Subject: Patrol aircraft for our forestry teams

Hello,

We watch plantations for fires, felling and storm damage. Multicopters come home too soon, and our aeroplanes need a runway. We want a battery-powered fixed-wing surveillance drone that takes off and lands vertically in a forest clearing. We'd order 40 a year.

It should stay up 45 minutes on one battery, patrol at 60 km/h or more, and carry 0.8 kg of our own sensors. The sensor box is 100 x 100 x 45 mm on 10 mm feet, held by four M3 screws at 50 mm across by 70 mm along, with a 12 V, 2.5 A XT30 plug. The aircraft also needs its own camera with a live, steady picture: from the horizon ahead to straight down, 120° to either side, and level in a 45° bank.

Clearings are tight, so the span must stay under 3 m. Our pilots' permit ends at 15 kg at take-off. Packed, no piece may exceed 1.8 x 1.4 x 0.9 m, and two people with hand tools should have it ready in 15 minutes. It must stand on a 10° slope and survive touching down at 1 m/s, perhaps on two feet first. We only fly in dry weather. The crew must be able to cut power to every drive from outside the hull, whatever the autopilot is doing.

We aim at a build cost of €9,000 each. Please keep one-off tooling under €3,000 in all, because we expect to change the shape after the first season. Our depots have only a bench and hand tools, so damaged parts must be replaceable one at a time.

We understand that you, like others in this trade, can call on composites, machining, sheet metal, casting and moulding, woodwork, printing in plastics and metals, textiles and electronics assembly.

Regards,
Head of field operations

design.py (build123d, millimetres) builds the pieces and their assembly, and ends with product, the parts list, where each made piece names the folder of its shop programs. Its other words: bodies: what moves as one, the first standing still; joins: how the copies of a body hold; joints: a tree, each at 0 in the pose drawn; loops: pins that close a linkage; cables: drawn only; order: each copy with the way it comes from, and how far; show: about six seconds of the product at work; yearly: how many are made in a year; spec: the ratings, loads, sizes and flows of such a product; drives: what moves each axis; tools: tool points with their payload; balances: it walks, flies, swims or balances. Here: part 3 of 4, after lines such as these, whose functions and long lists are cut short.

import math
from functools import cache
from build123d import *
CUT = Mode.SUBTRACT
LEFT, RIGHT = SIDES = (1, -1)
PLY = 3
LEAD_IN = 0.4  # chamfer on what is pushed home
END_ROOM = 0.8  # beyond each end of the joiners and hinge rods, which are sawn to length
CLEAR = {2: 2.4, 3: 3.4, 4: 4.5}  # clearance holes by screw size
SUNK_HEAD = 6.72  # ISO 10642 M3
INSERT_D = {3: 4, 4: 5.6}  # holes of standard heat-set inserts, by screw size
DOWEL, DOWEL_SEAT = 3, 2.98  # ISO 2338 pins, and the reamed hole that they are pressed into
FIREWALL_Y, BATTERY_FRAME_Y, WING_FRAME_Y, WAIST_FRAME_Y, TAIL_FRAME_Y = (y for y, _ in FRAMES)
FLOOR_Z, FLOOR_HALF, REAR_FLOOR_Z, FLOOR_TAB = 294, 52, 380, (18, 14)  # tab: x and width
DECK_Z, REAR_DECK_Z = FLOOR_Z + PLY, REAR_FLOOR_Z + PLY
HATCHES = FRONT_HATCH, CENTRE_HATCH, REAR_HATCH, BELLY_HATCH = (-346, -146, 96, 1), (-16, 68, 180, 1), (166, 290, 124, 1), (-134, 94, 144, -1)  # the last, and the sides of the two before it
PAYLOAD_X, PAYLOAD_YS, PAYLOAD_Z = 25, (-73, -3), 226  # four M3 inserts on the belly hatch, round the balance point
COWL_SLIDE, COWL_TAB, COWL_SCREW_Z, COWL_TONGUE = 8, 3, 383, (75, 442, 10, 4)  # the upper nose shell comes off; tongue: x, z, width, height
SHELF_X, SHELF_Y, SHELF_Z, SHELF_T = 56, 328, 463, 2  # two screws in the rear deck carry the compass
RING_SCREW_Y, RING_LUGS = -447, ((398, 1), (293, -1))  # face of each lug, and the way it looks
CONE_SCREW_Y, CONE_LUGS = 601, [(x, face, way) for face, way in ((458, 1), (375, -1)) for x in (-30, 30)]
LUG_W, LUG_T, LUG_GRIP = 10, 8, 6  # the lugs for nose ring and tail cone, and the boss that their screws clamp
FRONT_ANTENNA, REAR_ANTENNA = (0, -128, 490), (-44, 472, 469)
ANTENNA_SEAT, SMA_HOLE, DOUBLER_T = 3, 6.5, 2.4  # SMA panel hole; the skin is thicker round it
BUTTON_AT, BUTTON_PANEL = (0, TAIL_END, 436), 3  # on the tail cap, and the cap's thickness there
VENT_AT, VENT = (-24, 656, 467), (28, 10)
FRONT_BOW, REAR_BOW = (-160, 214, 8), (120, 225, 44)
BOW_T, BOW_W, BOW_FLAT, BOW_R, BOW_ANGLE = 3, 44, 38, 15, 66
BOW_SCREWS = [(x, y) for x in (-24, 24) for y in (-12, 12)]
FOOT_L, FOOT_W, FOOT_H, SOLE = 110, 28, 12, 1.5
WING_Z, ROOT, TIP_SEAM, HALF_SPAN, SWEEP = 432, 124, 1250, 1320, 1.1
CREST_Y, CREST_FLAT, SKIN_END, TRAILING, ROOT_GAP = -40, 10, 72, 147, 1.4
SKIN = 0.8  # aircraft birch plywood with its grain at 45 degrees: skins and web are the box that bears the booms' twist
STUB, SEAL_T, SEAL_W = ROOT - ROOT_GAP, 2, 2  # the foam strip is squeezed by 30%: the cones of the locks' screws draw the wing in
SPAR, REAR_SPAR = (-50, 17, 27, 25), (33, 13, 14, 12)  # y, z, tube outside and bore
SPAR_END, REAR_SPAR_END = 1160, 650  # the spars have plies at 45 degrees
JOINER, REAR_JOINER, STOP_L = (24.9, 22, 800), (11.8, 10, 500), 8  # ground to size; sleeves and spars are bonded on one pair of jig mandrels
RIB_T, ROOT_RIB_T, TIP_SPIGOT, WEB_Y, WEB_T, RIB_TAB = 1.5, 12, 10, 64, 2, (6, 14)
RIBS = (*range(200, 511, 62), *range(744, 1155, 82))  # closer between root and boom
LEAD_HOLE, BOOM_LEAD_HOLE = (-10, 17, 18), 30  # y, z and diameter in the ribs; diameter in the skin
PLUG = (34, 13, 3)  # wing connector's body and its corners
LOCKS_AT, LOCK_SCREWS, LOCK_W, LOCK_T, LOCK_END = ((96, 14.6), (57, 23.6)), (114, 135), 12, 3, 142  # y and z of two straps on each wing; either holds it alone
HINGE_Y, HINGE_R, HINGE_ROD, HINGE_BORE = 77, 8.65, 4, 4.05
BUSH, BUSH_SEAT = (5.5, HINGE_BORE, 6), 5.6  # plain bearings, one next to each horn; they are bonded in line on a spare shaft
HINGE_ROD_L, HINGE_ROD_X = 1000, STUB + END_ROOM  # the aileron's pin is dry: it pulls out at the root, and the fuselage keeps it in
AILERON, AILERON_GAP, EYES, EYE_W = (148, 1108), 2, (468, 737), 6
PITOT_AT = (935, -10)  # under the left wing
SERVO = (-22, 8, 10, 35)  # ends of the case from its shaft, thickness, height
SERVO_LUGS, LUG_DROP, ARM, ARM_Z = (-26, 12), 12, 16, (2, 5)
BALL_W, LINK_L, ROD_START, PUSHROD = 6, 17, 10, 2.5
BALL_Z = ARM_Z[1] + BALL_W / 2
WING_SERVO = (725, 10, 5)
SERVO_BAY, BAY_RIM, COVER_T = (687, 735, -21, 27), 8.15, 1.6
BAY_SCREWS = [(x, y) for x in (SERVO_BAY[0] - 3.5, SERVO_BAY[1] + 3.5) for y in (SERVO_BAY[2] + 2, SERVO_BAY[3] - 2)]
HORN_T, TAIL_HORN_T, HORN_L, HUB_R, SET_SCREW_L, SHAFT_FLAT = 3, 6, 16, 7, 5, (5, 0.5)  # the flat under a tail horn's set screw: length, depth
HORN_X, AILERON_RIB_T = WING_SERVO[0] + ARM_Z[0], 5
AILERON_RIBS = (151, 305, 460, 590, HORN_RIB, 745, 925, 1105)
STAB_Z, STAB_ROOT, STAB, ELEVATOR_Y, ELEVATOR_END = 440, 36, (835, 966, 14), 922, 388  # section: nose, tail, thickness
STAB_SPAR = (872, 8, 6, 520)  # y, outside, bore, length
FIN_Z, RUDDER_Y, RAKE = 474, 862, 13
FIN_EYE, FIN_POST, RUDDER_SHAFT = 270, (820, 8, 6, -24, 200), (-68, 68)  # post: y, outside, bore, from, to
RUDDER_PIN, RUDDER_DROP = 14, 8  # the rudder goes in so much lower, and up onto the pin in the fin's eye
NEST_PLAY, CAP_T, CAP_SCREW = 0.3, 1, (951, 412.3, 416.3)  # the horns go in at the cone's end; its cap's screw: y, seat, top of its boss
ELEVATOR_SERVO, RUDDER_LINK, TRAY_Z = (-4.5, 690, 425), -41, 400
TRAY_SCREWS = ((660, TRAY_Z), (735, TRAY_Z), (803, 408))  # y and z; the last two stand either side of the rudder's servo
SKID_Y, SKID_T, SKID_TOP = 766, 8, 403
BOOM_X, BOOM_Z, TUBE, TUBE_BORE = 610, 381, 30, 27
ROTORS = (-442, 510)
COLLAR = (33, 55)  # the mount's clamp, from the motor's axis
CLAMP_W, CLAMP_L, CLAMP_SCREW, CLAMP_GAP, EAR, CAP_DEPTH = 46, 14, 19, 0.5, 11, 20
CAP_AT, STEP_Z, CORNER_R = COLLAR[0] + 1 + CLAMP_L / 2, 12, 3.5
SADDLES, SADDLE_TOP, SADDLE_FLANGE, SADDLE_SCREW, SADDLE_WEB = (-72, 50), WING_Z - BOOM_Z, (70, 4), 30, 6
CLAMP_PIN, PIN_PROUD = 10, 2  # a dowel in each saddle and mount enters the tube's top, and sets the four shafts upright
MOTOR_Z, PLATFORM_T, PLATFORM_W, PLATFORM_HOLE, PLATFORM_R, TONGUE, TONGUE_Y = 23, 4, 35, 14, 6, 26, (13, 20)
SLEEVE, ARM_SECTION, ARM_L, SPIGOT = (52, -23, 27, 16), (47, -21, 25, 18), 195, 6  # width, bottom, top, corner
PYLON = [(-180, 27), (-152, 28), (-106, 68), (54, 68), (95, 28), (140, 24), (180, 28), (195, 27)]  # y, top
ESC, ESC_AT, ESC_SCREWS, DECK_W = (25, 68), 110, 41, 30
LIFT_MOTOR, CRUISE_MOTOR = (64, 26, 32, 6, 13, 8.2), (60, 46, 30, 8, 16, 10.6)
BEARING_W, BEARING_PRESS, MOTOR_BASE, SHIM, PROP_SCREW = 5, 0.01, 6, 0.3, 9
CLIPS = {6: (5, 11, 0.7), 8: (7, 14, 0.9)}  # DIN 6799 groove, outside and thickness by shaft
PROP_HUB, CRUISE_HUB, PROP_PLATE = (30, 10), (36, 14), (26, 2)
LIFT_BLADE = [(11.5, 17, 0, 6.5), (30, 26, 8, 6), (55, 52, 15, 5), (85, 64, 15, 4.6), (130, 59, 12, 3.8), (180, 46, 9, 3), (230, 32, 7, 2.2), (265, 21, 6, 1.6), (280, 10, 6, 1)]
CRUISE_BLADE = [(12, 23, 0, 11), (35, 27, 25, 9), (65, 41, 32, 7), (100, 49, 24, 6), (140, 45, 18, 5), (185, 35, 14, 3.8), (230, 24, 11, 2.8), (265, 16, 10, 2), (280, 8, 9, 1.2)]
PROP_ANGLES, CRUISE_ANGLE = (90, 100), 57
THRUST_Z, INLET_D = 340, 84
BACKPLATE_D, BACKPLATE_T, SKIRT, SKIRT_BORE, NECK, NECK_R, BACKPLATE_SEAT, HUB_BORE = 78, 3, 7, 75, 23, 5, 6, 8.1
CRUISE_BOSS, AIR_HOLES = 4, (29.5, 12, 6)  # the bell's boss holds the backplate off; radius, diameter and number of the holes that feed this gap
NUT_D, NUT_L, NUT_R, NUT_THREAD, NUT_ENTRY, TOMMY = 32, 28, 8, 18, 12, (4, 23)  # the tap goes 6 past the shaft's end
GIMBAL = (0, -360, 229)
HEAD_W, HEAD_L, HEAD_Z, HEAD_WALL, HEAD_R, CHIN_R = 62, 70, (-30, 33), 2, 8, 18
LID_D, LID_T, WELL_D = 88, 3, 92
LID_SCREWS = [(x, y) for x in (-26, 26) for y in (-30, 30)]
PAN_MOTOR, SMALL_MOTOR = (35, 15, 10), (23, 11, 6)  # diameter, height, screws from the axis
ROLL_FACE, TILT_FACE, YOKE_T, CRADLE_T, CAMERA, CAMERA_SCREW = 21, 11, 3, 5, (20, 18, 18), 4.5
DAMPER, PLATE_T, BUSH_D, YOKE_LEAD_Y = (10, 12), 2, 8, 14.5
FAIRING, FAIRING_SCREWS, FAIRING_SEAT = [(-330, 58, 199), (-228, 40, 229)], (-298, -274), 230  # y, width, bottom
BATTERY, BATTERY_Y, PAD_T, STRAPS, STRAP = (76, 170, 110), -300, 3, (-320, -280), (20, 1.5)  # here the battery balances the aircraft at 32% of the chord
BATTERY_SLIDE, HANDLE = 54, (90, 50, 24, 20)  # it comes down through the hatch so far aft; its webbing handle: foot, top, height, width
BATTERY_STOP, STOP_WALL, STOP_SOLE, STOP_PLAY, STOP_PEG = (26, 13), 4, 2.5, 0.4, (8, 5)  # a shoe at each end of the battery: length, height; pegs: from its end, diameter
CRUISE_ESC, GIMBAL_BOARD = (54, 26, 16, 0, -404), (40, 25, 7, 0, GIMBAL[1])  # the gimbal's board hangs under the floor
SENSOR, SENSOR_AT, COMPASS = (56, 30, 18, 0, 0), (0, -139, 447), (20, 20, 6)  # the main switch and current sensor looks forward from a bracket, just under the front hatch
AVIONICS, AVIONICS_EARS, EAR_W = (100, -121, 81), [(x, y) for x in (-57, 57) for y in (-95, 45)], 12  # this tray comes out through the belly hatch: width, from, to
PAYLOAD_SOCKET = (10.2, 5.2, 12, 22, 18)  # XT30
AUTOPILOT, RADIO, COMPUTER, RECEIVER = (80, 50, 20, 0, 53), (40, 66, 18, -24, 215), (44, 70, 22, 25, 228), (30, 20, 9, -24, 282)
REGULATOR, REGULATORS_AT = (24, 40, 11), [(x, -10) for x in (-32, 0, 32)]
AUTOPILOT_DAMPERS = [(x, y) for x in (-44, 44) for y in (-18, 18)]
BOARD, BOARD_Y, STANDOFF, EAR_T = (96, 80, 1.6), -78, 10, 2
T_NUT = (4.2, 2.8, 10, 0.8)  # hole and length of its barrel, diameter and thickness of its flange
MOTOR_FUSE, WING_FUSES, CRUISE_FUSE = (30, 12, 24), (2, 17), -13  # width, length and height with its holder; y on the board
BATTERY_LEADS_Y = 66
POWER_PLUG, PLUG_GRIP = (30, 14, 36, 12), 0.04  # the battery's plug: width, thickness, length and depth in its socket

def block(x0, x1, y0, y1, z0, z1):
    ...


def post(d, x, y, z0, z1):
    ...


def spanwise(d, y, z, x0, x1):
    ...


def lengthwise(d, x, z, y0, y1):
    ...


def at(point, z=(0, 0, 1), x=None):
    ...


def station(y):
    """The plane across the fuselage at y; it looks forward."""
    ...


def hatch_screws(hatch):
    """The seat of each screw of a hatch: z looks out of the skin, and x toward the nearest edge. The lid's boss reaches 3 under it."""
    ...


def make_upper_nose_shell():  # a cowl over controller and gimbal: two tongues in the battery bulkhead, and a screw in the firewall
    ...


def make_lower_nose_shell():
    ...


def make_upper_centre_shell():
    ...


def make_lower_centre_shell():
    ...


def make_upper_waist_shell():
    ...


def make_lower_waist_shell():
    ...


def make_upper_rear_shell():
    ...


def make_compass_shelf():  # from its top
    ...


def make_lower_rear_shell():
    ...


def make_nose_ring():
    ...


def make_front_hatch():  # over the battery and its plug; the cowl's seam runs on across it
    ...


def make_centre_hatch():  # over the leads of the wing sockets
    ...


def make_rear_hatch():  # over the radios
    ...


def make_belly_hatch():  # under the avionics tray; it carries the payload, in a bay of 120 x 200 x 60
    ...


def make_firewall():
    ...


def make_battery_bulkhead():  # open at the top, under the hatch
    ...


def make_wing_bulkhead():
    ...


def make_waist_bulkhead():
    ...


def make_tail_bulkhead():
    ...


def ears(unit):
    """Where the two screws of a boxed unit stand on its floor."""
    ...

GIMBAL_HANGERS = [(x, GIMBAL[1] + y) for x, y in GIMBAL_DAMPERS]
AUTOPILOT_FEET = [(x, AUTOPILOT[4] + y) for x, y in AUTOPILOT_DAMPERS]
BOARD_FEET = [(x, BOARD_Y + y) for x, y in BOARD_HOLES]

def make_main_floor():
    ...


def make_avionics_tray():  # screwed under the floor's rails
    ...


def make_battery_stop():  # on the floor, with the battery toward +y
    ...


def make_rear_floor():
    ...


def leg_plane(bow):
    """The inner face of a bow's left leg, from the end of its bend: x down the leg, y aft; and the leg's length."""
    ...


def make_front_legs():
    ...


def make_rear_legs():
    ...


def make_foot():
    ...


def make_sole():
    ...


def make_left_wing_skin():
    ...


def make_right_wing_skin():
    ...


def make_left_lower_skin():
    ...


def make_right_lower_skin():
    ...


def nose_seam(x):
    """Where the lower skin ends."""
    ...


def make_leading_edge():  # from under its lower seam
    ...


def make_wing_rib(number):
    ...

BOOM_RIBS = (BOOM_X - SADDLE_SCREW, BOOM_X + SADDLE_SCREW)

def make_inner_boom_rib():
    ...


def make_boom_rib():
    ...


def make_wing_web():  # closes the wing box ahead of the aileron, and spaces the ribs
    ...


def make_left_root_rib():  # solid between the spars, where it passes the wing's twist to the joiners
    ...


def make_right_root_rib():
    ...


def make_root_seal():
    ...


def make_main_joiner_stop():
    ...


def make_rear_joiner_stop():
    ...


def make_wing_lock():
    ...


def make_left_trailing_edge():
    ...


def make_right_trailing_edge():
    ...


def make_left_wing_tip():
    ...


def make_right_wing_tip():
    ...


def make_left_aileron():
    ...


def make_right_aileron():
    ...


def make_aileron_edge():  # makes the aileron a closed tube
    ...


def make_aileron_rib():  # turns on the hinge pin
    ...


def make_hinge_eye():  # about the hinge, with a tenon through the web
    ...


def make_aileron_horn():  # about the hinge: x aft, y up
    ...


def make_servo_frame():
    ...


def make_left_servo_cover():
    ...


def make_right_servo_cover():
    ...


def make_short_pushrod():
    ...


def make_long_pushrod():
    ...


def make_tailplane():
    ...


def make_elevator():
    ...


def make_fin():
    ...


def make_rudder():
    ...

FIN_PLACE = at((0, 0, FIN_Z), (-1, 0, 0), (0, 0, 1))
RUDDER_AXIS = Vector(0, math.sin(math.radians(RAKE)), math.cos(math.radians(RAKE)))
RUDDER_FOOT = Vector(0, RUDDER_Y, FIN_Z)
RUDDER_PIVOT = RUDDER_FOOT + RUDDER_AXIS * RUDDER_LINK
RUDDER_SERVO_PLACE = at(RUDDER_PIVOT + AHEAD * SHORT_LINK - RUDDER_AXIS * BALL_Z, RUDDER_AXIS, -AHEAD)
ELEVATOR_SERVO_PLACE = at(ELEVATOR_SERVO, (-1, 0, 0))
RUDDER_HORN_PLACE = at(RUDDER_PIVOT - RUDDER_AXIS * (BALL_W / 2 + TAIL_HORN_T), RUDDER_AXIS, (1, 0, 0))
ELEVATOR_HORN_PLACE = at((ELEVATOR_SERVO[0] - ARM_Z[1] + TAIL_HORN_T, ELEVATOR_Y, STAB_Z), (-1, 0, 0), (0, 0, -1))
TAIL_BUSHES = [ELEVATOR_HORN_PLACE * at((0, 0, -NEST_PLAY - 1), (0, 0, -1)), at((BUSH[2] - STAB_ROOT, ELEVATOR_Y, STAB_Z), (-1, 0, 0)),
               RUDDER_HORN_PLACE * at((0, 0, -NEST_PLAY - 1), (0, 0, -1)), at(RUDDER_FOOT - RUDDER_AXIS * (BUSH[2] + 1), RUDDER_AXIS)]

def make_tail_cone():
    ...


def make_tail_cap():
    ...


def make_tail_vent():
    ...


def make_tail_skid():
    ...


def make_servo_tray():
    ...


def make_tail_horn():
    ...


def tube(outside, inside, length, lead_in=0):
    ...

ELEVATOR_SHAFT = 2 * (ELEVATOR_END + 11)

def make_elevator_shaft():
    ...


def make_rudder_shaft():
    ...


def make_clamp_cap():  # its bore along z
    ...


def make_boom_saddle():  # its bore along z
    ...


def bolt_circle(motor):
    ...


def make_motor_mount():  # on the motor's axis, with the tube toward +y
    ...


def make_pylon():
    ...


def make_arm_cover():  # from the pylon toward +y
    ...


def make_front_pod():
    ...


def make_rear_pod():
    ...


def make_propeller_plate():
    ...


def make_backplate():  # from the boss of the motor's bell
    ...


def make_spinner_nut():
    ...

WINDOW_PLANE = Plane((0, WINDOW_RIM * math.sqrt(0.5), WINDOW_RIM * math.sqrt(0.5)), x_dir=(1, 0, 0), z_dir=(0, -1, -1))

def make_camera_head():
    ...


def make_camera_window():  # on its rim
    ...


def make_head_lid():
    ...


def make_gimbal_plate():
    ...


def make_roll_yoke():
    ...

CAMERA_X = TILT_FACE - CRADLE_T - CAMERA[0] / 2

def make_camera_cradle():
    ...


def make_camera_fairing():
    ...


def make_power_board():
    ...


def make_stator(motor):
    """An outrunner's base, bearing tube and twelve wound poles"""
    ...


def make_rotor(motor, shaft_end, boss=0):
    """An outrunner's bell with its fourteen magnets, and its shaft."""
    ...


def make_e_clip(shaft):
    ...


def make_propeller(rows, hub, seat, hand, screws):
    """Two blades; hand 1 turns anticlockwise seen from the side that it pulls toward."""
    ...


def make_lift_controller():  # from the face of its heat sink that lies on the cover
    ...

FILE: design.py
def make_servo():  # on its output axis, from the top of the case
    x0, x1, thickness, height = SERVO
    with BuildPart() as case:
        add(block(x0, x1, -thickness / 2, thickness / 2, -height, 0))
        chamfer(edges().filter_by(Axis.Z), 0.8)
        add(block(SERVO_LUGS[0] - 3, SERVO_LUGS[1] + 3, -1, 1, -LUG_DROP - 4, -LUG_DROP + 4))
        add([post(6.1, 0, 0, -6, 0), *(lengthwise(CLEAR[2], x, -LUG_DROP, -2, 2) for x in SERVO_LUGS)], mode=CUT)
    return case.part


def make_servo_arm():  # the 25-tooth output with its arm along x
    with BuildPart() as output:
        with BuildSketch(Plane.XY.offset(ARM_Z[0])):
            Circle(4.5)
            SlotCenterPoint((ARM / 2, 0), (ARM, 0), 6)
            with Locations((ARM, 0)):
                Circle(1, mode=CUT)
        extrude(amount=ARM_Z[1] - ARM_Z[0])
        add(post(6, 0, 0, -6, ARM_Z[0]))
    return output.part


def make_ball_link():  # its shank along x
    with BuildPart() as link:
        add([post(8, 0, 0, -1.8, 1.8), spanwise(3.4, 0, 0, 3, 7), spanwise(4.6, 0, 0, 6.5, LINK_L)])
        Sphere(2.65, mode=CUT)
        add(spanwise(PUSHROD, 0, 0, ROD_START - 1, LINK_L), mode=CUT)
    return link.part


def make_link_ball():
    with BuildPart() as ball:
        Sphere(2.6)
        Cylinder(1.75, BALL_W)
        Cylinder(1.05, BALL_W, mode=CUT)
    return ball.part


def make_gimbal_stator(motor):
    d, height, screw = motor
    with BuildPart() as stator:
        add([post(d, 0, 0, 0, 4), post(d - 5.4, 0, 0, 4, height - 3.6)])
        add([post(4.5, 0, 0, 0, height), *(post(2, s * screw, 0, 0, 4.5) for s in SIDES)], mode=CUT)
    return stator.part


def make_gimbal_rotor(motor):
    d, height, screw = motor
    with BuildPart() as rotor:
        add(post(d, 0, 0, 4.3, height))
        add([post(d - 5.2, 0, 0, 4, height - 3.5), post(4.5, 0, 0, 0, height), *(post(2, s * screw, 0, height - 3.5, height) for s in SIDES)], mode=CUT)
    return rotor.part


def make_camera():
    with BuildPart() as camera:
        Box(*CAMERA)
        fillet(edges().filter_by(Axis.Y), 2)
        add(lengthwise(12, 0, 0, -14.5, 0))
        add([lengthwise(9, 0, 0, -15, -13.7), *(post(2, s * CAMERA_SCREW, 0, CAMERA[2] / 2 - 4, CAMERA[2] / 2) for s in SIDES)], mode=CUT)
    return camera.part


def make_damper():
    d, height = DAMPER
    with BuildPart() as damper:
        with BuildSketch(Plane.XZ):
            Rectangle(d / 2, height, align=Align.MIN)
            with Locations((d / 2 + 1.4, height / 2)):
                Circle(3.8, mode=CUT)
        revolve(axis=Axis.Z)
        add([post(3, 0, 0, 0, 4.6), post(3, 0, 0, height - 4.6, height)], mode=CUT)
    return damper.part


def make_boxed_unit(unit, screws=(), fins=0):
    """A cased board with a row of sockets, the ears that it is screwed down by, and cooling fins."""
    width, length, height = unit[:3]
    with BuildPart() as case:
        with BuildSketch():
            RectangleRounded(width, length, 2)
        extrude(amount=height)
        for x, y in screws:
            add(block(x + math.copysign(4, x), 0, y - 4, y + 4, 0, EAR_T) if abs(x) > width / 2 else block(x - 4, x + 4, 0, y + math.copysign(4, y), 0, EAR_T))
        add([post(CLEAR[3], x, y, 0, EAR_T) for x, y in screws] + [block(-width / 2 + 4, width / 2 - 4, s * length / 2, s * (length / 2 - 1), height / 2 - 1, height / 2 + 3) for s in SIDES], mode=CUT)
        if fins:
            with BuildSketch(Plane.XY.offset(height)):
                with GridLocations((width - 6) / fins, 0, fins, 1):
                    Rectangle(2.5, length - 6)
            extrude(amount=-2.5, mode=CUT)
    return case.part


def eared(unit, fins=0):
    return make_boxed_unit(unit, [(x - unit[3], y - unit[4]) for x, y in ears(unit)], fins)


def make_battery():
    with BuildPart() as pack:
        with BuildSketch():
            RectangleRounded(*BATTERY[:2], 6)
        extrude(amount=BATTERY[2])
        add(block(-14, 14, BATTERY_LEADS_Y - 6, BATTERY_LEADS_Y + 6, BATTERY[2], BATTERY[2] + 4))  # the leads' strain relief
        foot, top, height, width = HANDLE
        with BuildSketch(Plane.YZ):
            for inset, mode in ((0, Mode.ADD), (1.5, CUT)):
                with Locations((0, BATTERY[2])):
                    Polygon((inset * 1.3 - foot / 2, 0), (foot / 2 - inset * 1.3, 0), (top / 2 - inset / 2, height - inset), (inset / 2 - top / 2, height - inset), align=None, mode=mode)
        extrude(amount=width / 2, both=True)
    return pack.part


def make_battery_plug(grip=0):
    with BuildPart() as plug:
        Box(POWER_PLUG[0] - grip, POWER_PLUG[1] - grip, POWER_PLUG[2], align=(Align.CENTER, Align.CENTER, Align.MIN))
        chamfer(edges().filter_by(Axis.Z).group_by(Axis.X)[0], 3.5)
    return plug.part


def make_current_sensor():
    with BuildPart() as sensor:
        add(eared(SENSOR))
        add(Pos(0, 0, SENSOR[2] - POWER_PLUG[3]) * make_battery_plug(PLUG_GRIP), mode=CUT)
    return sensor.part


def make_payload_socket():  # from its mouth
    width, thickness, length = PAYLOAD_SOCKET[:3]
    with BuildPart() as socket:
        Box(width, thickness, length, align=(Align.CENTER, Align.CENTER, Align.MIN))
        add([post(2, side * 2.5, 0, 0, 6) for side in SIDES], mode=CUT)
    return socket.part


def make_motor_fuse():  # in its holder, from the board
    width, length, height = MOTOR_FUSE
    with BuildPart() as fuse:
        add([block(-width / 2, width / 2, -length / 2, length / 2, 0, height / 2), block(2 - width / 2, width / 2 - 2, 1.5 - length / 2, length / 2 - 1.5, height / 2, height)])
    return fuse.part


def make_hinge_bush():
    with BuildPart() as bush:
        add(tube(*BUSH))
        chamfer(edges().filter_by(GeomType.CIRCLE).sort_by(SortBy.RADIUS)[:2], 0.3)
    return bush.part


def make_lead_bush():
    with BuildPart() as bush:
        add([post(BUSH_D, 0, 0, 0, PLATE_T), post(BUSH_D + 3, 0, 0, PLATE_T, PLATE_T + 1)])
        Hole(BUSH_D / 2 - 1)
    return bush.part


def make_battery_pad():
    with BuildPart() as pad:
        with BuildSketch():
            RectangleRounded(BATTERY[0] - 4, BATTERY[1] - 2 * BATTERY_STOP[0] - 2, 3)
            with Locations(*((x, y - BATTERY_Y) for x, y in GIMBAL_HANGERS[1::2])):
                Circle(4, mode=CUT)  # round the heads of the gimbal's screws
        extrude(amount=PAD_T)
    return pad.part


def make_battery_strap():  # from the floor's underside
    height = PLY + PAD_T + BATTERY[2]
    with BuildPart() as strap:
        with BuildSketch(Plane.XZ):
            with Locations((0, height / 2)):
                RectangleRounded(BATTERY[0] + 2 * STRAP[1], height + 2 * STRAP[1], STRAP[1])
                Rectangle(BATTERY[0], height, mode=CUT)
        extrude(amount=STRAP[0] / 2, both=True)
    return strap.part


def make_wing_socket():  # from the stub's face, inward along -z
    with BuildPart() as socket:
        with BuildSketch():
            RectangleRounded(*PLUG)
        extrude(amount=-14)
        add(block(-14.2, 14.2, -4.2, 4.2, -7, 0), mode=CUT)
    return socket.part


def make_wing_plug():
    with BuildPart() as plug:
        with BuildSketch(Plane.XY.offset(ROOT_GAP)):
            RectangleRounded(*PLUG)
        extrude(amount=ROOT_RIB_T)
        add(block(-14, 14, -4, 4, -6, ROOT_GAP))
    return plug.part


def make_antenna(d, height):
    with BuildPart() as antenna:
        Cylinder(d / 2, height, align=(Align.CENTER, Align.CENTER, Align.MIN))
        fillet(edges().group_by(Axis.Z)[-1], 3)
        add(post(6, 0, 0, -9, 0))
    return antenna.part


def make_arming_button():  # from the panel's face
    with BuildPart() as button:
        add([post(15, 0, 0, 0, 2), post(9, 0, 0, 2, 4), post(12, 0, 0, -16, 0)])
    return button.part


def make_pitot():  # from the wing's underside
    with BuildPart() as probe:
        with BuildSketch():
            SlotOverall(40, 16, rotation=90)
        extrude(amount=-2)
        with BuildSketch():
            Ellipse(3.5, 9)
        extrude(amount=-26)
        add([post(8, 0, 0, 0, 8), lengthwise(5, 0, -22, -56, 0)])
        add(lengthwise(1.5, 0, -22, -56, -30), mode=CUT)
    return probe.part


def make_screw(kind, d, length):
    """From the face that bears on the work; kind: "cap" ISO 4762, "button" ISO 7380, "pan" ISO 7045 or "tapping"."""
    across, high = {"cap": (1.5 * d + 1 - 0.2 * (d == 2), d), "button": (1.9 * d, 0.55 * d), "pan": (2 * d, 0.8 * d), "tapping": (4.2, 1.8)}[kind]
    with BuildPart() as screw:
        Cylinder(across / 2, high, align=(Align.CENTER, Align.CENTER, Align.MIN))
        fillet(edges().group_by(Axis.Z)[-1], high * (0.1 if kind == "cap" else 0.75))
        add(post(d, 0, 0, -length, 0))
        with BuildSketch(Plane.XY.offset(high)):
            RegularPolygon(d * (0.4 if kind == "cap" else 0.32), 6, major_radius=False)
        extrude(amount=-high / 2, mode=CUT)
    return screw.part


def make_lock_screw():  # from the top of its head
    with BuildPart() as screw:
        Cone(1.5, SUNK_HEAD / 2, SUNK_HEAD / 2 - 1.5, align=(Align.CENTER, Align.CENTER, Align.MAX))
        add(post(3, 0, 0, -8, 0))
        with BuildSketch():
            RegularPolygon(1, 6, major_radius=False)
        extrude(amount=-1.1, mode=CUT)
    return screw.part


def make_nut(d, flats, height):
    with BuildPart() as nut:
        with BuildSketch():
            RegularPolygon(flats / 2, 6, major_radius=False)
            Circle(d / 2, mode=CUT)
        extrude(amount=height)
    return nut.part


def make_t_nut():  # from the wood's face; its prongs are left off
    hole, length, flange, thickness = T_NUT
    with BuildPart() as nut:
        add([post(hole + 0.05, 0, 0, 0, length), post(flange, 0, 0, -thickness, 0)])
        Hole(1.5)
    return nut.part


def make_insert(d, length):  # as melted in: its knurl, 0.4 over the hole, is left off
    with BuildPart() as insert:
        with BuildSketch():
            Circle(INSERT_D[d] / 2)
            Circle(d / 2, mode=CUT)
        extrude(amount=-length)
    return insert.part


def make_boom_tube():  # the dowels' holes lie in one line
    start, end = TUBE_ENDS
    with BuildPart() as boom:
        add(tube(TUBE, TUBE_BORE, end - start, LEAD_IN))
        add([lengthwise(DOWEL + 0.05, 0, y - start, -TUBE, 0) for y in (ROTORS[0] + CAP_AT, *SADDLES, ROTORS[1] - CAP_AT)], mode=CUT)
    return boom.part


def make_set_screw(d, length):
    with BuildPart() as screw:
        Cylinder(d / 2, length, align=(Align.CENTER, Align.CENTER, Align.MAX))
        with BuildSketch():
            RegularPolygon(d / 4, 6, major_radius=False)
        extrude(amount=-1.5, mode=CUT)
    return screw.part


# ---------------------------------------------------------------- where things stand

UP, DOWN, FORE, AFT = (0, 0, 1), (0, 0, -1), (0, -1, 0), (0, 1, 0)
WING = Pos(0, 0, WING_Z)
HINGE = Pos(0, HINGE_Y, WING_Z + HINGE_R)
BOOMS = [Pos(side * BOOM_X, 0, BOOM_Z) for side in SIDES]
MOUNTS = [boom * Pos(0, y) * Rot(Z=turn) for boom in BOOMS for y, turn in zip(ROTORS, (0, 180))]  # left front, left rear, right front, right rear
ARMS = [boom * Pos(0, y) * Rot(Z=turn) for boom in BOOMS for y, turn in ((PYLON[0][0], 180), (PYLON[-1][0], 0))]
SADDLE_PLACES = [boom * Pos(0, y) for boom in BOOMS for y in SADDLES]
CAPS = SADDLE_PLACES + [mount * Pos(0, CAP_AT) for mount in MOUNTS]
ON_TUBE = station(CLAMP_L / 2).location
STATORS = [mount * Pos(0, 0, MOTOR_Z) for mount in MOUNTS]
BELLS = [stator * Rot(Z=angle) for stator, angle in zip(STATORS, PROP_ANGLES * 2)]
HANDS = (-1, 1, 1, -1)  # clockwise at the front left; diagonal rotors turn alike
CRUISE = at((0, FIREWALL_Y - PLY / 2, THRUST_Z), FORE)
CRUISE_BELL = CRUISE * Rot(Z=CRUISE_ANGLE)
CRUISE_FACE = CRUISE_BELL * Pos(0, 0, CRUISE_MOTOR[1] + CRUISE_BOSS)
CRUISE_SHAFT = CRUISE_BOSS + NECK + CRUISE_HUB[1] + NUT_ENTRY
TUBE_ENDS = (ROTORS[0] + COLLAR[0], ROTORS[1] - COLLAR[0])
BOWS = [Pos(0, y, seat) for y, seat, _ in (FRONT_BOW, REAR_BOW)]

TOES = [place.position + leg_plane(bow)[0].from_local_coords((leg_plane(bow)[1], bow[2])) for place, bow in zip(BOWS, (FRONT_BOW, REAR_BOW))]
FEET = [Pos(side * toe.X, toe.Y, SOLE) * Rot(Z=90 - 90 * side) for toe in TOES for side in SIDES]
HATCH_SCREWS = [seat for hatch in HATCHES for seat in hatch_screws(hatch)]
LOCKS = [WING * Pos(side * x, y, z) for x in LOCK_SCREWS for side in SIDES for y, z in LOCKS_AT]
NOSES = [WING * Pos(side * (ROOT + TIP_SEAM) / 2, nose_seam((ROOT + TIP_SEAM) / 2)) * Rot(Z=side * SWEEP) for side in SIDES]
TAILPLANES = [Pos(0, 0, STAB_Z) * Rot(Y=90 - 90 * side) for side in SIDES]
HEAD = Pos(GIMBAL)
PAN_Z = HEAD_Z[1] + LID_T + PAN_MOTOR[1]
PAN = HEAD * at((0, 0, PAN_Z), DOWN)
ROLL = HEAD * at((0, ROLL_FACE + SMALL_MOTOR[1], 0), FORE)
TILT = HEAD * at((TILT_FACE + SMALL_MOTOR[1], 0, 0), (-1, 0, 0))
FLOOR_BOLTS = [(x, y, z) for unit, z in ((CRUISE_ESC, DECK_Z), (RADIO, REAR_DECK_Z), (COMPUTER, REAR_DECK_Z)) for x, y in ears(unit)]
SWITCH = at(SENSOR_AT, FORE)
BATTERY_Z, TRAY_UNDER, BOARD_Z = DECK_Z + PAD_T, FLOOR_Z - PLY, FLOOR_Z + STANDOFF

# Each linkage is a parallelogram: the servo, the way that arm and horn point, and the hinge where the link's plane meets it.
LINKAGES = [*((at((side * WING_SERVO[0], WING_SERVO[1], WING_Z + WING_SERVO[2]), (side, 0, 0)), Vector(DOWN), Vector(side * (WING_SERVO[0] + BALL_Z), HINGE_Y, WING_Z + HINGE_R)) for side in SIDES),
            (ELEVATOR_SERVO_PLACE, Vector(DOWN), Vector(ELEVATOR_SERVO[0] - BALL_Z, ELEVATOR_Y, STAB_Z)), (RUDDER_SERVO_PLACE, Vector(1, 0, 0), RUDDER_PIVOT)]
SURFACES = ("left aileron", "right aileron", "elevator", "rudder")
SERVO_AXES = [Plane(servo).z_dir for servo, _, _ in LINKAGES]
PINS = [(servo.position + axis * BALL_Z + way * ARM, hinge + way * ARM) for (servo, way, hinge), axis in zip(LINKAGES, SERVO_AXES)]
LINKS = [at(pin, axis, other - pin) for (a, b), axis in zip(PINS, SERVO_AXES) for pin, other in ((a, b), (b, a))]
RODS = [link * at((ROD_START, 0, 0), (1, 0, 0)) for link in LINKS[::2]]
LUG_WAYS = (1, -1, -1, 1)  # the side from which each servo is screwed down

if __name__ == "__main__":
    cap_m4x8, cap_m4x12, cap_m4x20 = (make_screw("cap", 4, length) for length in (8, 12, 20))
    cap_m3x10, cap_m2x10 = make_screw("cap", 3, 10), make_screw("cap", 2, 10)
    button_m3x6, button_m3x8, button_m3x10, button_m3x16, button_m4x8 = (make_screw("button", d, length) for d, length in ((3, 6), (3, 8), (3, 10), (3, 16), (4, 8)))
    pan_m2x6, tapping, long_tapping = make_screw("pan", 2, 6), make_screw("tapping", 2.2, 6.5), make_screw("tapping", 2.2, 9.5)
    insert_m3, insert_m4, t_nut, set_screw, lock_screw = make_insert(3, 4), make_insert(4, 8), make_t_nut(), make_set_screw(3, SET_SCREW_L), make_lock_screw()
    lock_nut, nut_m6, standoff = make_nut(PUSHROD, 5, 2), make_nut(6, 10, 3.2), make_nut(3, 5.5, STANDOFF)
    ribs = [make_wing_rib(number + 1) for number in range(len(RIBS))]
    stop, rear_stop = make_main_joiner_stop(), make_rear_joiner_stop()
    spar, rear_spar = tube(*SPAR[2:], SPAR_END - ROOT, LEAD_IN), tube(*REAR_SPAR[2:], REAR_SPAR_END - ROOT, LEAD_IN)
    web, root_seal, wing_lock, socket, plug = make_wing_web(), make_root_seal(), make_wing_lock(), make_wing_socket(), make_wing_plug()
    inner_boom_rib, outer_boom_rib, leading_edge, battery_stop = make_inner_boom_rib(), make_boom_rib(), make_leading_edge(), make_battery_stop()
    aileron_rib, aileron_edge, eye, horn, frame = make_aileron_rib(), make_aileron_edge(), make_hinge_eye(), make_aileron_horn(), make_servo_frame()
    hinge_rod, bush, dowel = tube(HINGE_ROD, 0, HINGE_ROD_L, LEAD_IN), make_hinge_bush(), tube(DOWEL, 0, CLAMP_PIN, 0.3)
    servo, servo_arm, link, ball, short_rod, tail_horn = make_servo(), make_servo_arm(), make_ball_link(), make_link_ball(), make_short_pushrod(), make_tail_horn()
    tailplane, elevator, foot, sole, damper, strap = make_tailplane(), make_elevator(), make_foot(), make_sole(), make_damper(), make_battery_strap()
    boom_tube, cap, saddle, mount = make_boom_tube(), make_clamp_cap(), make_boom_saddle(), make_motor_mount()
    pylon, arm_cover, front_pod, rear_pod, controller = make_pylon(), make_arm_cover(), make_front_pod(), make_rear_pod(), make_lift_controller()
    stator, rotor, clip, plate = make_stator(LIFT_MOTOR), make_rotor(LIFT_MOTOR, 4), make_e_clip(6), make_propeller_plate()
    lift_inner, lift_outer, lift_shim = tube(8.2, 6, BEARING_W), tube(13, 8.4, BEARING_W), tube(8, 6.05, SHIM)
    cruise_inner, cruise_outer = tube(10.6, 8, BEARING_W), tube(16, 10.8, BEARING_W)
    clockwise, anticlockwise = (make_propeller(LIFT_BLADE, PROP_HUB, 6.1, hand, True) for hand in (-1, 1))
    small_stator, small_rotor = make_gimbal_stator(SMALL_MOTOR), make_gimbal_rotor(SMALL_MOTOR)
    regulator = make_boxed_unit(REGULATOR, fins=4)
    motor_fuse = make_motor_fuse()
    lift_seats, cruise_seats = ((0, motor[1] - 5 - BEARING_W) for motor in (LIFT_MOTOR, CRUISE_MOTOR))
    across = lambda x, y=0, z=0: at((x, y, z), (1, 0, 0))
    outward = lambda side, x, y, z: at((side * x, y, WING_Z + z), (side, 0, 0))

    assembly = Compound(children=[
        Pos() * make_lower_centre_shell(),  # Lower centre shell-1
        Pos() * make_lower_nose_shell(),  # Lower nose shell-1
        Pos() * make_lower_waist_shell(),  # Lower waist shell-1
        Pos() * make_lower_rear_shell(),  # Lower rear shell-1
        Pos() * make_upper_nose_shell(),  # Upper nose shell-1
        Pos() * make_upper_centre_shell(),  # Upper centre shell-1
        Pos() * make_upper_waist_shell(),  # Upper waist shell-1
        Pos() * make_upper_rear_shell(),  # Upper rear shell-1
        Pos() * make_nose_ring(),  # Nose ring-1
        Pos() * make_front_hatch(),  # Front hatch-1
        Pos() * make_centre_hatch(),  # Centre hatch-1
        Pos() * make_rear_hatch(),  # Rear hatch-1
        Pos() * make_belly_hatch(),  # Belly hatch-1
        *[Pos(side * PAYLOAD_X, y, PAYLOAD_Z) * insert_m3 for side in SIDES for y in PAYLOAD_YS],  # Payload insert
        at((0, FIREWALL_Y - PLY / 2 - COWL_TAB, COWL_SCREW_Z), FORE) * button_m3x6,  # Cowl screw-1
        station(FIREWALL_Y + PLY / 2).location * make_firewall(),  # Firewall-1
        station(BATTERY_FRAME_Y + PLY / 2).location * make_battery_bulkhead(),  # Battery bulkhead-1
        station(WING_FRAME_Y + PLY / 2).location * make_wing_bulkhead(),  # Wing bulkhead-1
        station(WAIST_FRAME_Y + PLY / 2).location * make_waist_bulkhead(),  # Waist bulkhead-1
        station(TAIL_FRAME_Y + PLY / 2).location * make_tail_bulkhead(),  # Tail bulkhead-1
        Pos(0, 0, FLOOR_Z) * make_main_floor(),  # Main floor-1
        Pos(0, 0, REAR_FLOOR_Z) * make_rear_floor(),  # Rear floor-1
        *[place * Pos(0, 0, -3) * insert_m3 for place in HATCH_SCREWS],  # Hatch insert
        *[place * button_m3x8 for place in HATCH_SCREWS],  # Hatch screw
        *[at((0, RING_SCREW_Y, face), (0, 0, way)) * insert_m3 for face, way in RING_LUGS],  # Ring insert
        *[at((0, RING_SCREW_Y, face + LUG_GRIP * way), (0, 0, way)) * button_m3x10 for face, way in RING_LUGS],  # Ring screw
        Pos(FRONT_ANTENNA) * make_antenna(30, 64),  # Satellite antenna-1
        Pos(REAR_ANTENNA) * make_antenna(24, 40),  # Radio antenna-1
        *[at((x, y, z - ANTENNA_SEAT), DOWN) * nut_m6 for x, y, z in (FRONT_ANTENNA, REAR_ANTENNA)],  # Antenna nut
        at(BUTTON_AT, AFT) * make_arming_button(),  # Arming button-1
        at(BUTTON_AT, AFT) * Pos(0, 0, -BUTTON_PANEL - 2) * make_nut(12, 14, 2),  # Button nut-1
        Pos(0, SHELF_Y, SHELF_Z) * make_compass_shelf(),  # Compass shelf-1
        *[Pos(side * SHELF_X, SHELF_Y, SHELF_Z) * insert_m3 for side in SIDES],  # Shelf insert
        *[Pos(side * SHELF_X, SHELF_Y, SHELF_Z + LUG_GRIP) * button_m3x10 for side in SIDES],  # Shelf screw
        Pos(0, SHELF_Y, SHELF_Z - SHELF_T - COMPASS[2]) * make_boxed_unit(COMPASS),  # Compass-1

        BOWS[0] * make_front_legs(),  # Front legs-1
        BOWS[1] * make_rear_legs(),  # Rear legs-1
        *[place * foot for place in FEET],  # Foot
        *[place * Pos(0, 0, -SOLE) * sole for place in FEET],  # Sole
        *[bow * at((x, y, 0), DOWN) * insert_m4 for bow in BOWS for x, y in BOW_SCREWS],  # Leg insert
        *[bow * at((x, y, -BOW_T), DOWN) * button_m4x8 for bow in BOWS for x, y in BOW_SCREWS],  # Leg screw

        WING * across(-STUB, *SPAR[:2]) * tube(*SPAR[2:], 2 * STUB),  # Main sleeve-1
        WING * across(-STUB, *REAR_SPAR[:2]) * tube(*REAR_SPAR[2:], 2 * STUB),  # Rear sleeve-1
        WING * across(-JOINER[2] / 2, *SPAR[:2]) * tube(*JOINER, LEAD_IN),  # Main joiner-1
        WING * across(-REAR_JOINER[2] / 2, *REAR_SPAR[:2]) * tube(*REAR_JOINER, LEAD_IN),  # Rear joiner-1
        *[outward(side, STUB, *LEAD_HOLE[:2]) * socket for side in SIDES],  # Wing socket
        *[outward(side, STUB, *LEAD_HOLE[:2]) * plug for side in SIDES],  # Wing plug
        *[WING * Pos(side * sum(LOCK_SCREWS) / 2, y, z) * wing_lock for side in SIDES for y, z in LOCKS_AT],  # Wing lock
        *[place * insert_m3 for place in LOCKS],  # Lock insert
        *[place * Pos(0, 0, LOCK_T) * lock_screw for place in LOCKS],  # Lock screw
        WING * make_left_wing_skin(),  # Left wing skin-1
        WING * make_right_wing_skin(),  # Right wing skin-1
        WING * make_left_lower_skin(),  # Left lower skin-1
        WING * make_right_lower_skin(),  # Right lower skin-1
        *[place * leading_edge for place in NOSES],  # Leading edge
        WING * make_left_root_rib(),  # Left root rib-1
        WING * make_right_root_rib(),  # Right root rib-1
        WING * make_left_trailing_edge(),  # Left trailing edge-1
        WING * make_right_trailing_edge(),  # Right trailing edge-1
        WING * make_left_wing_tip(),  # Left wing tip-1
        WING * make_right_wing_tip(),  # Right wing tip-1
        *[WING * across(x) * root_seal for x in (ROOT - SEAL_T, -ROOT)],  # Root seal
        *[outward(side, ROOT, *SPAR[:2]) * spar for side in SIDES],  # Spar
        *[outward(side, ROOT, *REAR_SPAR[:2]) * rear_spar for side in SIDES],  # Rear spar
        *[outward(side, JOINER[2] / 2 + END_ROOM, *SPAR[:2]) * stop for side in SIDES],  # Main joiner stop
        *[outward(side, REAR_JOINER[2] / 2 + END_ROOM, *REAR_SPAR[:2]) * rear_stop for side in SIDES],  # Rear joiner stop
        *[WING * across(side * RIBS[0] - RIB_T / 2) * ribs[0] for side in SIDES],  # Rib A
        *[WING * across(side * RIBS[1] - RIB_T / 2) * ribs[1] for side in SIDES],  # Rib B
        *[WING * across(side * RIBS[2] - RIB_T / 2) * ribs[2] for side in SIDES],  # Rib C
        *[WING * across(side * RIBS[3] - RIB_T / 2) * ribs[3] for side in SIDES],  # Rib D
        *[WING * across(side * RIBS[4] - RIB_T / 2) * ribs[4] for side in SIDES],  # Rib E
        *[WING * across(side * RIBS[5] - RIB_T / 2) * ribs[5] for side in SIDES],  # Rib F
        *[WING * across(side * RIBS[6] - RIB_T / 2) * ribs[6] for side in SIDES],  # Rib G
        *[WING * across(side * RIBS[7] - RIB_T / 2) * ribs[7] for side in SIDES],  # Rib H
        *[WING * across(side * RIBS[8] - RIB_T / 2) * ribs[8] for side in SIDES],  # Rib I
        *[WING * across(side * RIBS[9] - RIB_T / 2) * ribs[9] for side in SIDES],  # Rib J
        *[WING * across(side * RIBS[10] - RIB_T / 2) * ribs[10] for side in SIDES],  # Rib K
        *[WING * across(side * RIBS[11] - RIB_T / 2) * ribs[11] for side in SIDES],  # Rib L
        *[WING * Pos(side * BOOM_RIBS[0], 0) * inner_boom_rib for side in SIDES],  # Inner boom rib
        *[WING * Pos(side * BOOM_RIBS[1], 0) * outer_boom_rib for side in SIDES],  # Boom rib
        *[WING * at((side * x, y, SKIN + 0.02), DOWN) * insert_m4 for side in SIDES for x in BOOM_RIBS for y in SADDLES],  # Boom insert
        *[WING * at((0, WEB_Y + WEB_T * (side == LEFT), 0), (0, -side, 0), (side, 0, 0)) * web for side in SIDES],  # Wing web
        *[HINGE * Pos(side * x, 0) * eye for side in SIDES for x in EYES],  # Hinge eye
        *[HINGE * across(side * x - BUSH[2] / 2) * bush for side in SIDES for x in EYES],  # Hinge bush
        HINGE * make_left_aileron(),  # Left aileron-1
        HINGE * make_right_aileron(),  # Right aileron-1
        *[HINGE * Pos(side * x, 0) * aileron_rib for side in SIDES for x in AILERON_RIBS],  # Aileron rib
        *[HINGE * Pos(side * sum(AILERON) / 2, 0) * aileron_edge for side in SIDES],  # Aileron edge
        *[HINGE * across(x) * horn for x in (HORN_X, -HORN_X - HORN_T)],  # Aileron horn
        *[outward(side, HINGE_ROD_X, HINGE_Y, HINGE_R) * hinge_rod for side in SIDES],  # Hinge rod
        *[WING * Pos(side * sum(SERVO_BAY[:2]) / 2, sum(SERVO_BAY[2:]) / 2, SKIN + 0.02) * frame for side in SIDES],  # Servo frame
        WING * make_left_servo_cover(),  # Left servo cover-1
        WING * make_right_servo_cover(),  # Right servo cover-1
        *[WING * at((side * x, y, -COVER_T), DOWN) * tapping for side in SIDES for x, y in BAY_SCREWS],  # Cover screw
        WING * Pos(*PITOT_AT) * make_pitot(),  # Pitot probe-1

        *[place * servo for place, _, _ in LINKAGES],  # Servo
        *[at(place.position, axis, way) * servo_arm for (place, way, _), axis in zip(LINKAGES, SERVO_AXES)],  # Servo arm
        *[place * at((x, way, -LUG_DROP), (0, way, 0)) * tapping for (place, _, _), way in zip(LINKAGES, LUG_WAYS) for x in SERVO_LUGS],  # Servo screw
        *[place * link for place in LINKS],  # Ball link
        *[place * ball for place in LINKS],  # Link ball
        *[place * Pos(0, 0, BALL_W / 2) * cap_m2x10 for place in LINKS],  # Link screw
        *[place * across(LINK_L) * lock_nut for place in LINKS],  # Link nut
        *[RODS[k] * short_rod for k in (0, 1, 3)],  # Short pushrod
        RODS[2] * make_long_pushrod(),  # Long pushrod-1

        Pos() * make_tail_cone(),  # Tail cone-1
        Pos() * make_servo_tray(),  # Servo tray-1
        Pos(VENT_AT) * make_tail_vent(),  # Tail vent-1
        Pos() * make_tail_cap(),  # Tail cap-1
        at((0, *CAP_SCREW[:2]), DOWN) * long_tapping,  # Cap screw-1
        Pos(0, SKID_Y, SKID_TOP) * make_tail_skid(),  # Tail skid-1
        *[place * tailplane for place in TAILPLANES],  # Tailplane
        *[place * elevator for place in TAILPLANES],  # Elevator
        FIN_PLACE * make_fin(),  # Fin-1
        FIN_PLACE * make_rudder(),  # Rudder-1
        across(-STAB_SPAR[3] / 2, STAB_SPAR[0], STAB_Z) * tube(*STAB_SPAR[1:], LEAD_IN),  # Tailplane spar-1
        at(Vector(0, FIN_POST[0], FIN_Z) + RUDDER_AXIS * FIN_POST[3], RUDDER_AXIS) * tube(*FIN_POST[1:3], FIN_POST[4] - FIN_POST[3], LEAD_IN),  # Fin post-1
        at((-ELEVATOR_SHAFT / 2, ELEVATOR_Y, STAB_Z), (1, 0, 0), UP) * make_elevator_shaft(),  # Elevator shaft-1
        at(RUDDER_FOOT + RUDDER_AXIS * RUDDER_SHAFT[0], RUDDER_AXIS, (-1, 0, 0)) * make_rudder_shaft(),  # Rudder shaft-1
        at(RUDDER_FOOT + RUDDER_AXIS * (FIN_EYE + EYE_W / 2 - RUDDER_PIN), RUDDER_AXIS) * tube(DOWEL, 0, RUDDER_PIN, 0.3),  # Rudder pin-1
        *[seat * bush for seat in TAIL_BUSHES],  # Hinge bush
        *[place * tail_horn for place in (ELEVATOR_HORN_PLACE, RUDDER_HORN_PLACE)],  # Tail horn
        *[place * at((SHAFT_FLAT[1] - HINGE_ROD / 2 - SET_SCREW_L, 0, TAIL_HORN_T / 2), (-1, 0, 0)) * set_screw for place in (ELEVATOR_HORN_PLACE, RUDDER_HORN_PLACE)],  # Horn set screw
        *[at((0, y, z), DOWN) * insert_m3 for y, z in TRAY_SCREWS],  # Tray insert
        *[at((0, y, z - 2), DOWN) * button_m3x6 for y, z in TRAY_SCREWS],  # Tray screw
        *[at((x, CONE_SCREW_Y, face), (0, 0, way)) * insert_m3 for x, face, way in CONE_LUGS],  # Cone insert
        *[at((x, CONE_SCREW_Y, face + LUG_GRIP * way), (0, 0, way)) * button_m3x10 for x, face, way in CONE_LUGS],  # Cone screw

        *[boom * at((0, TUBE_ENDS[0], 0), AFT) * boom_tube for boom in BOOMS],  # Boom tube
        *[boom * pylon for boom in BOOMS],  # Pylon
        *[place * ON_TUBE * saddle for place in SADDLE_PLACES],  # Boom saddle
        *[place * ON_TUBE * cap for place in CAPS],  # Clamp cap
        *[place * Pos(0, 0, TUBE / 2 - PIN_PROUD) * dowel for place in CAPS],  # Boom dowel
        *[place * at((s * CLAMP_SCREW, 0, -EAR), DOWN) * cap_m4x20 for place in CAPS for s in SIDES],  # Clamp screw
        *[place * at((0, 0, SLEEVE[1]), DOWN) * button_m3x6 for place in CAPS],  # Boom cover screw
        *[place * at((s * SADDLE_SCREW, 0, SADDLE_TOP - SADDLE_FLANGE[1]), DOWN) * cap_m4x12 for place in SADDLE_PLACES for s in SIDES],  # Boom screw
        *[place * arm_cover for place in ARMS],  # Arm cover
        *[place * Pos(0, ESC_AT, ARM_SECTION[2]) * controller for place in ARMS],  # Lift controller
        *[place * Pos(0, ESC_AT + s * ESC_SCREWS, ARM_SECTION[2] + 1.5) * tapping for place in ARMS for s in SIDES],  # Controller screw
        *[place * mount for place in MOUNTS],  # Motor mount
        *[place * front_pod for place in MOUNTS[::2]],  # Front pod
        *[place * rear_pod for place in MOUNTS[1::2]],  # Rear pod
        *[place * stator for place in STATORS],  # Lift stator
        *[place * rotor for place in BELLS],  # Lift rotor
        *[place * Pos(0, 0, z) * lift_outer for place in STATORS for z in lift_seats],  # Lift bearing outer
        *[place * Pos(0, 0, z) * lift_inner for place in STATORS for z in lift_seats],  # Lift bearing inner
        *[place * Pos(0, 0, -SHIM) * lift_shim for place in STATORS],  # Lift shim
        *[place * Pos(0, 0, -SHIM - CLIPS[6][2]) * clip for place in STATORS],  # Lift clip
        *[place * at((x, y, -PLATFORM_T), DOWN) * cap_m4x8 for place in STATORS for x, y in bolt_circle(LIFT_MOTOR)],  # Motor screw
        *[place * Pos(0, 0, LIFT_MOTOR[1]) * clockwise for place, hand in zip(BELLS, HANDS) if hand < 0],  # Clockwise propeller
        *[place * Pos(0, 0, LIFT_MOTOR[1]) * anticlockwise for place, hand in zip(BELLS, HANDS) if hand > 0],  # Anticlockwise propeller
        *[place * Pos(0, 0, LIFT_MOTOR[1] + PROP_HUB[1]) * plate for place in BELLS],  # Propeller plate
        *[place * Pos(s * PROP_SCREW, 0, LIFT_MOTOR[1] + PROP_HUB[1] + PROP_PLATE[1]) * button_m3x16 for place in BELLS for s in SIDES],  # Propeller screw

        CRUISE * make_stator(CRUISE_MOTOR),  # Cruise stator-1
        CRUISE_BELL * make_rotor(CRUISE_MOTOR, CRUISE_SHAFT, CRUISE_BOSS),  # Cruise rotor-1
        *[CRUISE * Pos(0, 0, z) * cruise_outer for z in cruise_seats],  # Cruise bearing outer
        *[CRUISE * Pos(0, 0, z) * cruise_inner for z in cruise_seats],  # Cruise bearing inner
        CRUISE * Pos(0, 0, -SHIM) * tube(10, 8.05, SHIM),  # Cruise shim-1
        CRUISE * Pos(0, 0, -SHIM - CLIPS[8][2]) * make_e_clip(8),  # Cruise clip-1
        *[CRUISE * at((x, y, -PLY), DOWN) * cap_m4x8 for x, y in bolt_circle(CRUISE_MOTOR)],  # Firewall screw
        CRUISE_FACE * make_backplate(),  # Backplate-1
        *[CRUISE_FACE * Pos(s * PROP_SCREW, 0, BACKPLATE_SEAT) * cap_m3x10 for s in SIDES],  # Backplate screw
        CRUISE_FACE * Pos(0, 0, NECK) * make_propeller(CRUISE_BLADE, CRUISE_HUB, HUB_BORE, 1, False),  # Cruise propeller-1
        CRUISE_FACE * Pos(0, 0, NECK + CRUISE_HUB[1]) * Rot(Z=-CRUISE_ANGLE) * make_spinner_nut(),  # Spinner nut-1

        Pos() * make_camera_fairing(),  # Camera fairing-1
        *[at((0, y, FAIRING_SEAT), DOWN) * insert_m3 for y in FAIRING_SCREWS],  # Fairing insert
        *[at((0, y, FAIRING_SEAT - 2), DOWN) * button_m3x6 for y in FAIRING_SCREWS],  # Fairing screw
        HEAD * Pos(0, 0, PAN_Z) * make_gimbal_plate(),  # Gimbal plate-1
        HEAD * Pos(0, 0, PAN_Z) * make_lead_bush(),  # Lead bush-1
        *[Pos(x, y, FLOOR_Z - DAMPER[1]) * damper for x, y in GIMBAL_HANGERS],  # Gimbal damper
        *[Pos(x, y, FLOOR_Z) * damper for x, y in AUTOPILOT_FEET],  # Damper
        *[at((x, y, FLOOR_Z - DAMPER[1] - PLATE_T), DOWN) * button_m3x6 for x, y in GIMBAL_HANGERS],  # Damper screw
        *[Pos(x, y, DECK_Z) * button_m3x6 for x, y in GIMBAL_HANGERS],  # Hanger screw
        *[at((x, y, TRAY_UNDER), DOWN) * button_m3x6 for x, y in AUTOPILOT_FEET],  # Damper screw
        *[Pos(x, y, FLOOR_Z + DAMPER[1] + EAR_T) * button_m3x6 for x, y in AUTOPILOT_FEET],  # Damper screw
        PAN * make_gimbal_stator(PAN_MOTOR),  # Pan stator-1
        PAN * make_gimbal_rotor(PAN_MOTOR),  # Pan rotor-1
        *[place * small_stator for place in (ROLL, TILT)],  # Gimbal stator
        *[place * small_rotor for place in (ROLL, TILT)],  # Gimbal rotor
        *[place * at((s * motor[2], 0, -grip), DOWN) * pan_m2x6 for place, motor, grip in ((PAN, PAN_MOTOR, PLATE_T), (ROLL, SMALL_MOTOR, YOKE_T), (TILT, SMALL_MOTOR, YOKE_T)) for s in SIDES],  # Stator screw
        *[place * Pos(s * motor[2], 0, motor[1] + YOKE_T) * pan_m2x6 for place, motor in ((PAN, PAN_MOTOR), (ROLL, SMALL_MOTOR), (TILT, SMALL_MOTOR)) for s in SIDES],  # Rotor screw
        HEAD * Pos(0, 0, HEAD_Z[1]) * make_head_lid(),  # Head lid-1
        *[HEAD * Pos(x, y, HEAD_Z[1] + LID_T) * long_tapping for x, y in LID_SCREWS],  # Lid screw
        HEAD * make_camera_head(),  # Camera head-1
        HEAD * WINDOW_PLANE.location * make_camera_window(),  # Camera window-1
        HEAD * make_roll_yoke(),  # Roll yoke-1
        HEAD * make_camera_cradle(),  # Camera cradle-1
        HEAD * Pos(CAMERA_X, 0) * make_camera(),  # Camera-1
        *[HEAD * Pos(CAMERA_X + s * CAMERA_SCREW, 0, CAMERA[2] / 2 + YOKE_T) * pan_m2x6 for s in SIDES],  # Camera screw

        Pos(0, BATTERY_Y, DECK_Z) * make_battery_pad(),  # Battery pad-1

        *[Pos(0, BATTERY_Y, DECK_Z) * Rot(Z=turn) * Pos(0, -BATTERY[1] / 2 - STOP_PLAY) * battery_stop for turn in (0, 180)],  # Battery stop
        Pos(0, BATTERY_Y, BATTERY_Z) * make_battery(),  # Battery-1
        SWITCH * Pos(0, 0, SENSOR[2] - POWER_PLUG[3]) * make_battery_plug(),  # Battery plug-1
        *[Pos(0, y, FLOOR_Z) * strap for y in STRAPS],  # Battery strap
        Pos(0, 0, TRAY_UNDER) * make_avionics_tray(),  # Avionics tray-1
        *[at((x, y, TRAY_UNDER), DOWN) * button_m3x8 for x, y in AVIONICS_EARS],  # Avionics screw
        Pos(*PAYLOAD_SOCKET[3:], TRAY_UNDER) * make_payload_socket(),  # Payload socket-1
        Pos(0, BOARD_Y, BOARD_Z) * make_power_board(),  # Power board-1
        *[Pos(0, BOARD_Y + y, BOARD_Z + BOARD[2]) * motor_fuse for y in WING_FUSES],  # Wing fuse
        Pos(0, BOARD_Y + CRUISE_FUSE, BOARD_Z + BOARD[2]) * motor_fuse,  # Cruise fuse-1
        *[Pos(x, y, FLOOR_Z) * standoff for x, y in BOARD_FEET],  # Standoff
        *[at((x, y, TRAY_UNDER), DOWN) * button_m3x8 for x, y in BOARD_FEET],  # Standoff screw
        *[Pos(x, y, BOARD_Z + BOARD[2]) * button_m3x6 for x, y in BOARD_FEET],  # Board screw
        Pos(*CRUISE_ESC[3:], DECK_Z) * eared(CRUISE_ESC, 9),  # Cruise controller-1
        SWITCH * make_current_sensor(),  # Current sensor-1
        *[SWITCH * Pos(x, y) * insert_m3 for x, y in ears(SENSOR)],  # Switch insert
        Pos(*RADIO[3:], REAR_DECK_Z) * eared(RADIO, 6),  # Radio-1
        Pos(*COMPUTER[3:], REAR_DECK_Z) * eared(COMPUTER, 7),  # Video computer-1
        *[Pos(x, y, z + EAR_T) * button_m3x6 for x, y, z in FLOOR_BOLTS],  # Unit screw
        *[SWITCH * Pos(x, y, EAR_T) * button_m3x6 for x, y in ears(SENSOR)],  # Unit screw
        *[Pos(x, y, z - PLY) * t_nut for x, y, z in FLOOR_BOLTS],  # Unit nut
        *[at((x, y, DECK_Z), DOWN) * t_nut for x, y in AVIONICS_EARS],  # Unit nut
        Pos(*RECEIVER[3:], REAR_DECK_Z) * make_boxed_unit(RECEIVER),  # Receiver-1
        Pos(*GIMBAL_BOARD[3:], FLOOR_Z - GIMBAL_BOARD[2]) * make_boxed_unit(GIMBAL_BOARD),  # Gimbal controller-1
        Pos(*AUTOPILOT[3:], FLOOR_Z + DAMPER[1]) * make_boxed_unit(AUTOPILOT, AUTOPILOT_DAMPERS),  # Autopilot-1
        *[Pos(x, y, FLOOR_Z) * regulator for x, y in REGULATORS_AT],  # Regulator
    ])


# ---------------------------------------------------------------- the product

def copies(name, *numbers):
    return [f"{name}-{number}" for number in numbers]


def share(name, k, count):
    """The k-th lot of count copies."""
    return copies(name, *range(k * count + 1, (k + 1) * count + 1))


WHITE, BLACK, GREY, WOOD = "#e4e6ea paint", "#1b1c1e paint", "#5e636b paint", "plywood"
ALLOY, BLACK_ALLOY = "aluminium 6061-T6", "black anodised"
HANDED = ("Left", "Right")
RIB_NAMES = [f"Rib {letter}" for letter in "ABCDEFGHIJKL"]
INNER_RIBS = sum(x < BOOM_X for x in RIBS)
BAYS = ("nose", "centre", "waist", "rear")
BULKHEADS = ("Firewall-1", "Battery bulkhead-1", "Wing bulkhead-1", "Waist bulkhead-1", "Tail bulkhead-1")
ROTOR_NAMES = ("left front rotor", "left rear rotor", "right front rotor", "right rear rotor")
LIFT_PROPS = ("Clockwise propeller-1", "Anticlockwise propeller-1", "Anticlockwise propeller-2", "Clockwise propeller-2")
PUSHRODS = ("Short pushrod-1", "Short pushrod-2", "Long pushrod-1", "Short pushrod-3")
CENTRE_INSERTS, WAIST_INSERTS, BELLY_INSERTS = (copies("Hatch insert", *range(first, last + 1)) for first, last in ((2, 6), (7, 10), (11, 16)))
THROWS = (20, 20, 25, 25)
MADE = [
    ("PA12", WHITE, [f"{half} {bay} shell" for half in ("Lower", "Upper") for bay in BAYS] + ["Nose ring", "Front hatch", "Centre hatch", "Rear hatch", "Belly hatch", "Tail cone", "Tail cap", "Tailplane", "Elevator", "Fin", "Rudder"]
     + [f"{hand} {name}" for hand in HANDED for name in ("root rib", "trailing edge", "wing tip", "servo cover")]),
    ("PA12", "white plastic", ["Inner boom rib", "Boom rib", "Hinge eye", "Aileron rib", "Servo frame", "Servo tray", "Main joiner stop", "Rear joiner stop", "Battery stop", "Compass shelf"]),
    ("PA12", BLACK, ["Pylon", "Arm cover", "Front pod", "Rear pod", "Tail vent", "Tail skid", "Head lid"]),
    ("PA12", "black plastic", ["Roll yoke", "Camera cradle"]),
    ("PA12", GREY, ["Foot", "Camera head", "Camera fairing"]),
    ("plywood", WHITE, [f"{hand} {name}" for hand in HANDED for name in ("wing skin", "lower skin")]),
    ("spruce", WHITE, ["Leading edge"]),
    ("ABS", WHITE, [f"{hand} aileron" for hand in HANDED]),
    ("ABS", "white plastic", ["Aileron edge"]),
    ("PC", "#0c0d10 plastic", ["Camera window"]),
    ("plywood", WOOD, ["Battery bulkhead", "Wing bulkhead", "Waist bulkhead", "Tail bulkhead", "Main floor", "Rear floor", "Avionics tray", "Wing web", *RIB_NAMES]),
    (ALLOY, BLACK_ALLOY, ["Boom saddle", "Clamp cap", "Motor mount", "Propeller plate", "Backplate", "Spinner nut", "Wing lock"]),
    (ALLOY, "aluminium", ["Firewall", "Gimbal plate", "Aileron horn", "Tail horn"]),
    ("aluminium 7075-T6", GREY, ["Front legs", "Rear legs"]),
    ("aluminium 7075-T6", "aluminium", ["Elevator shaft", "Rudder shaft"]),
    ("stainless steel 304", "stainless steel", ["Short pushrod", "Long pushrod"]),
    ("rubber EPDM", "black rubber", ["Sole", "Battery pad"]),
    ("foam", "black rubber", ["Root seal"]),  # closed-cell EPDM
    ("FR4", "green plastic", ["Power board"]),
]
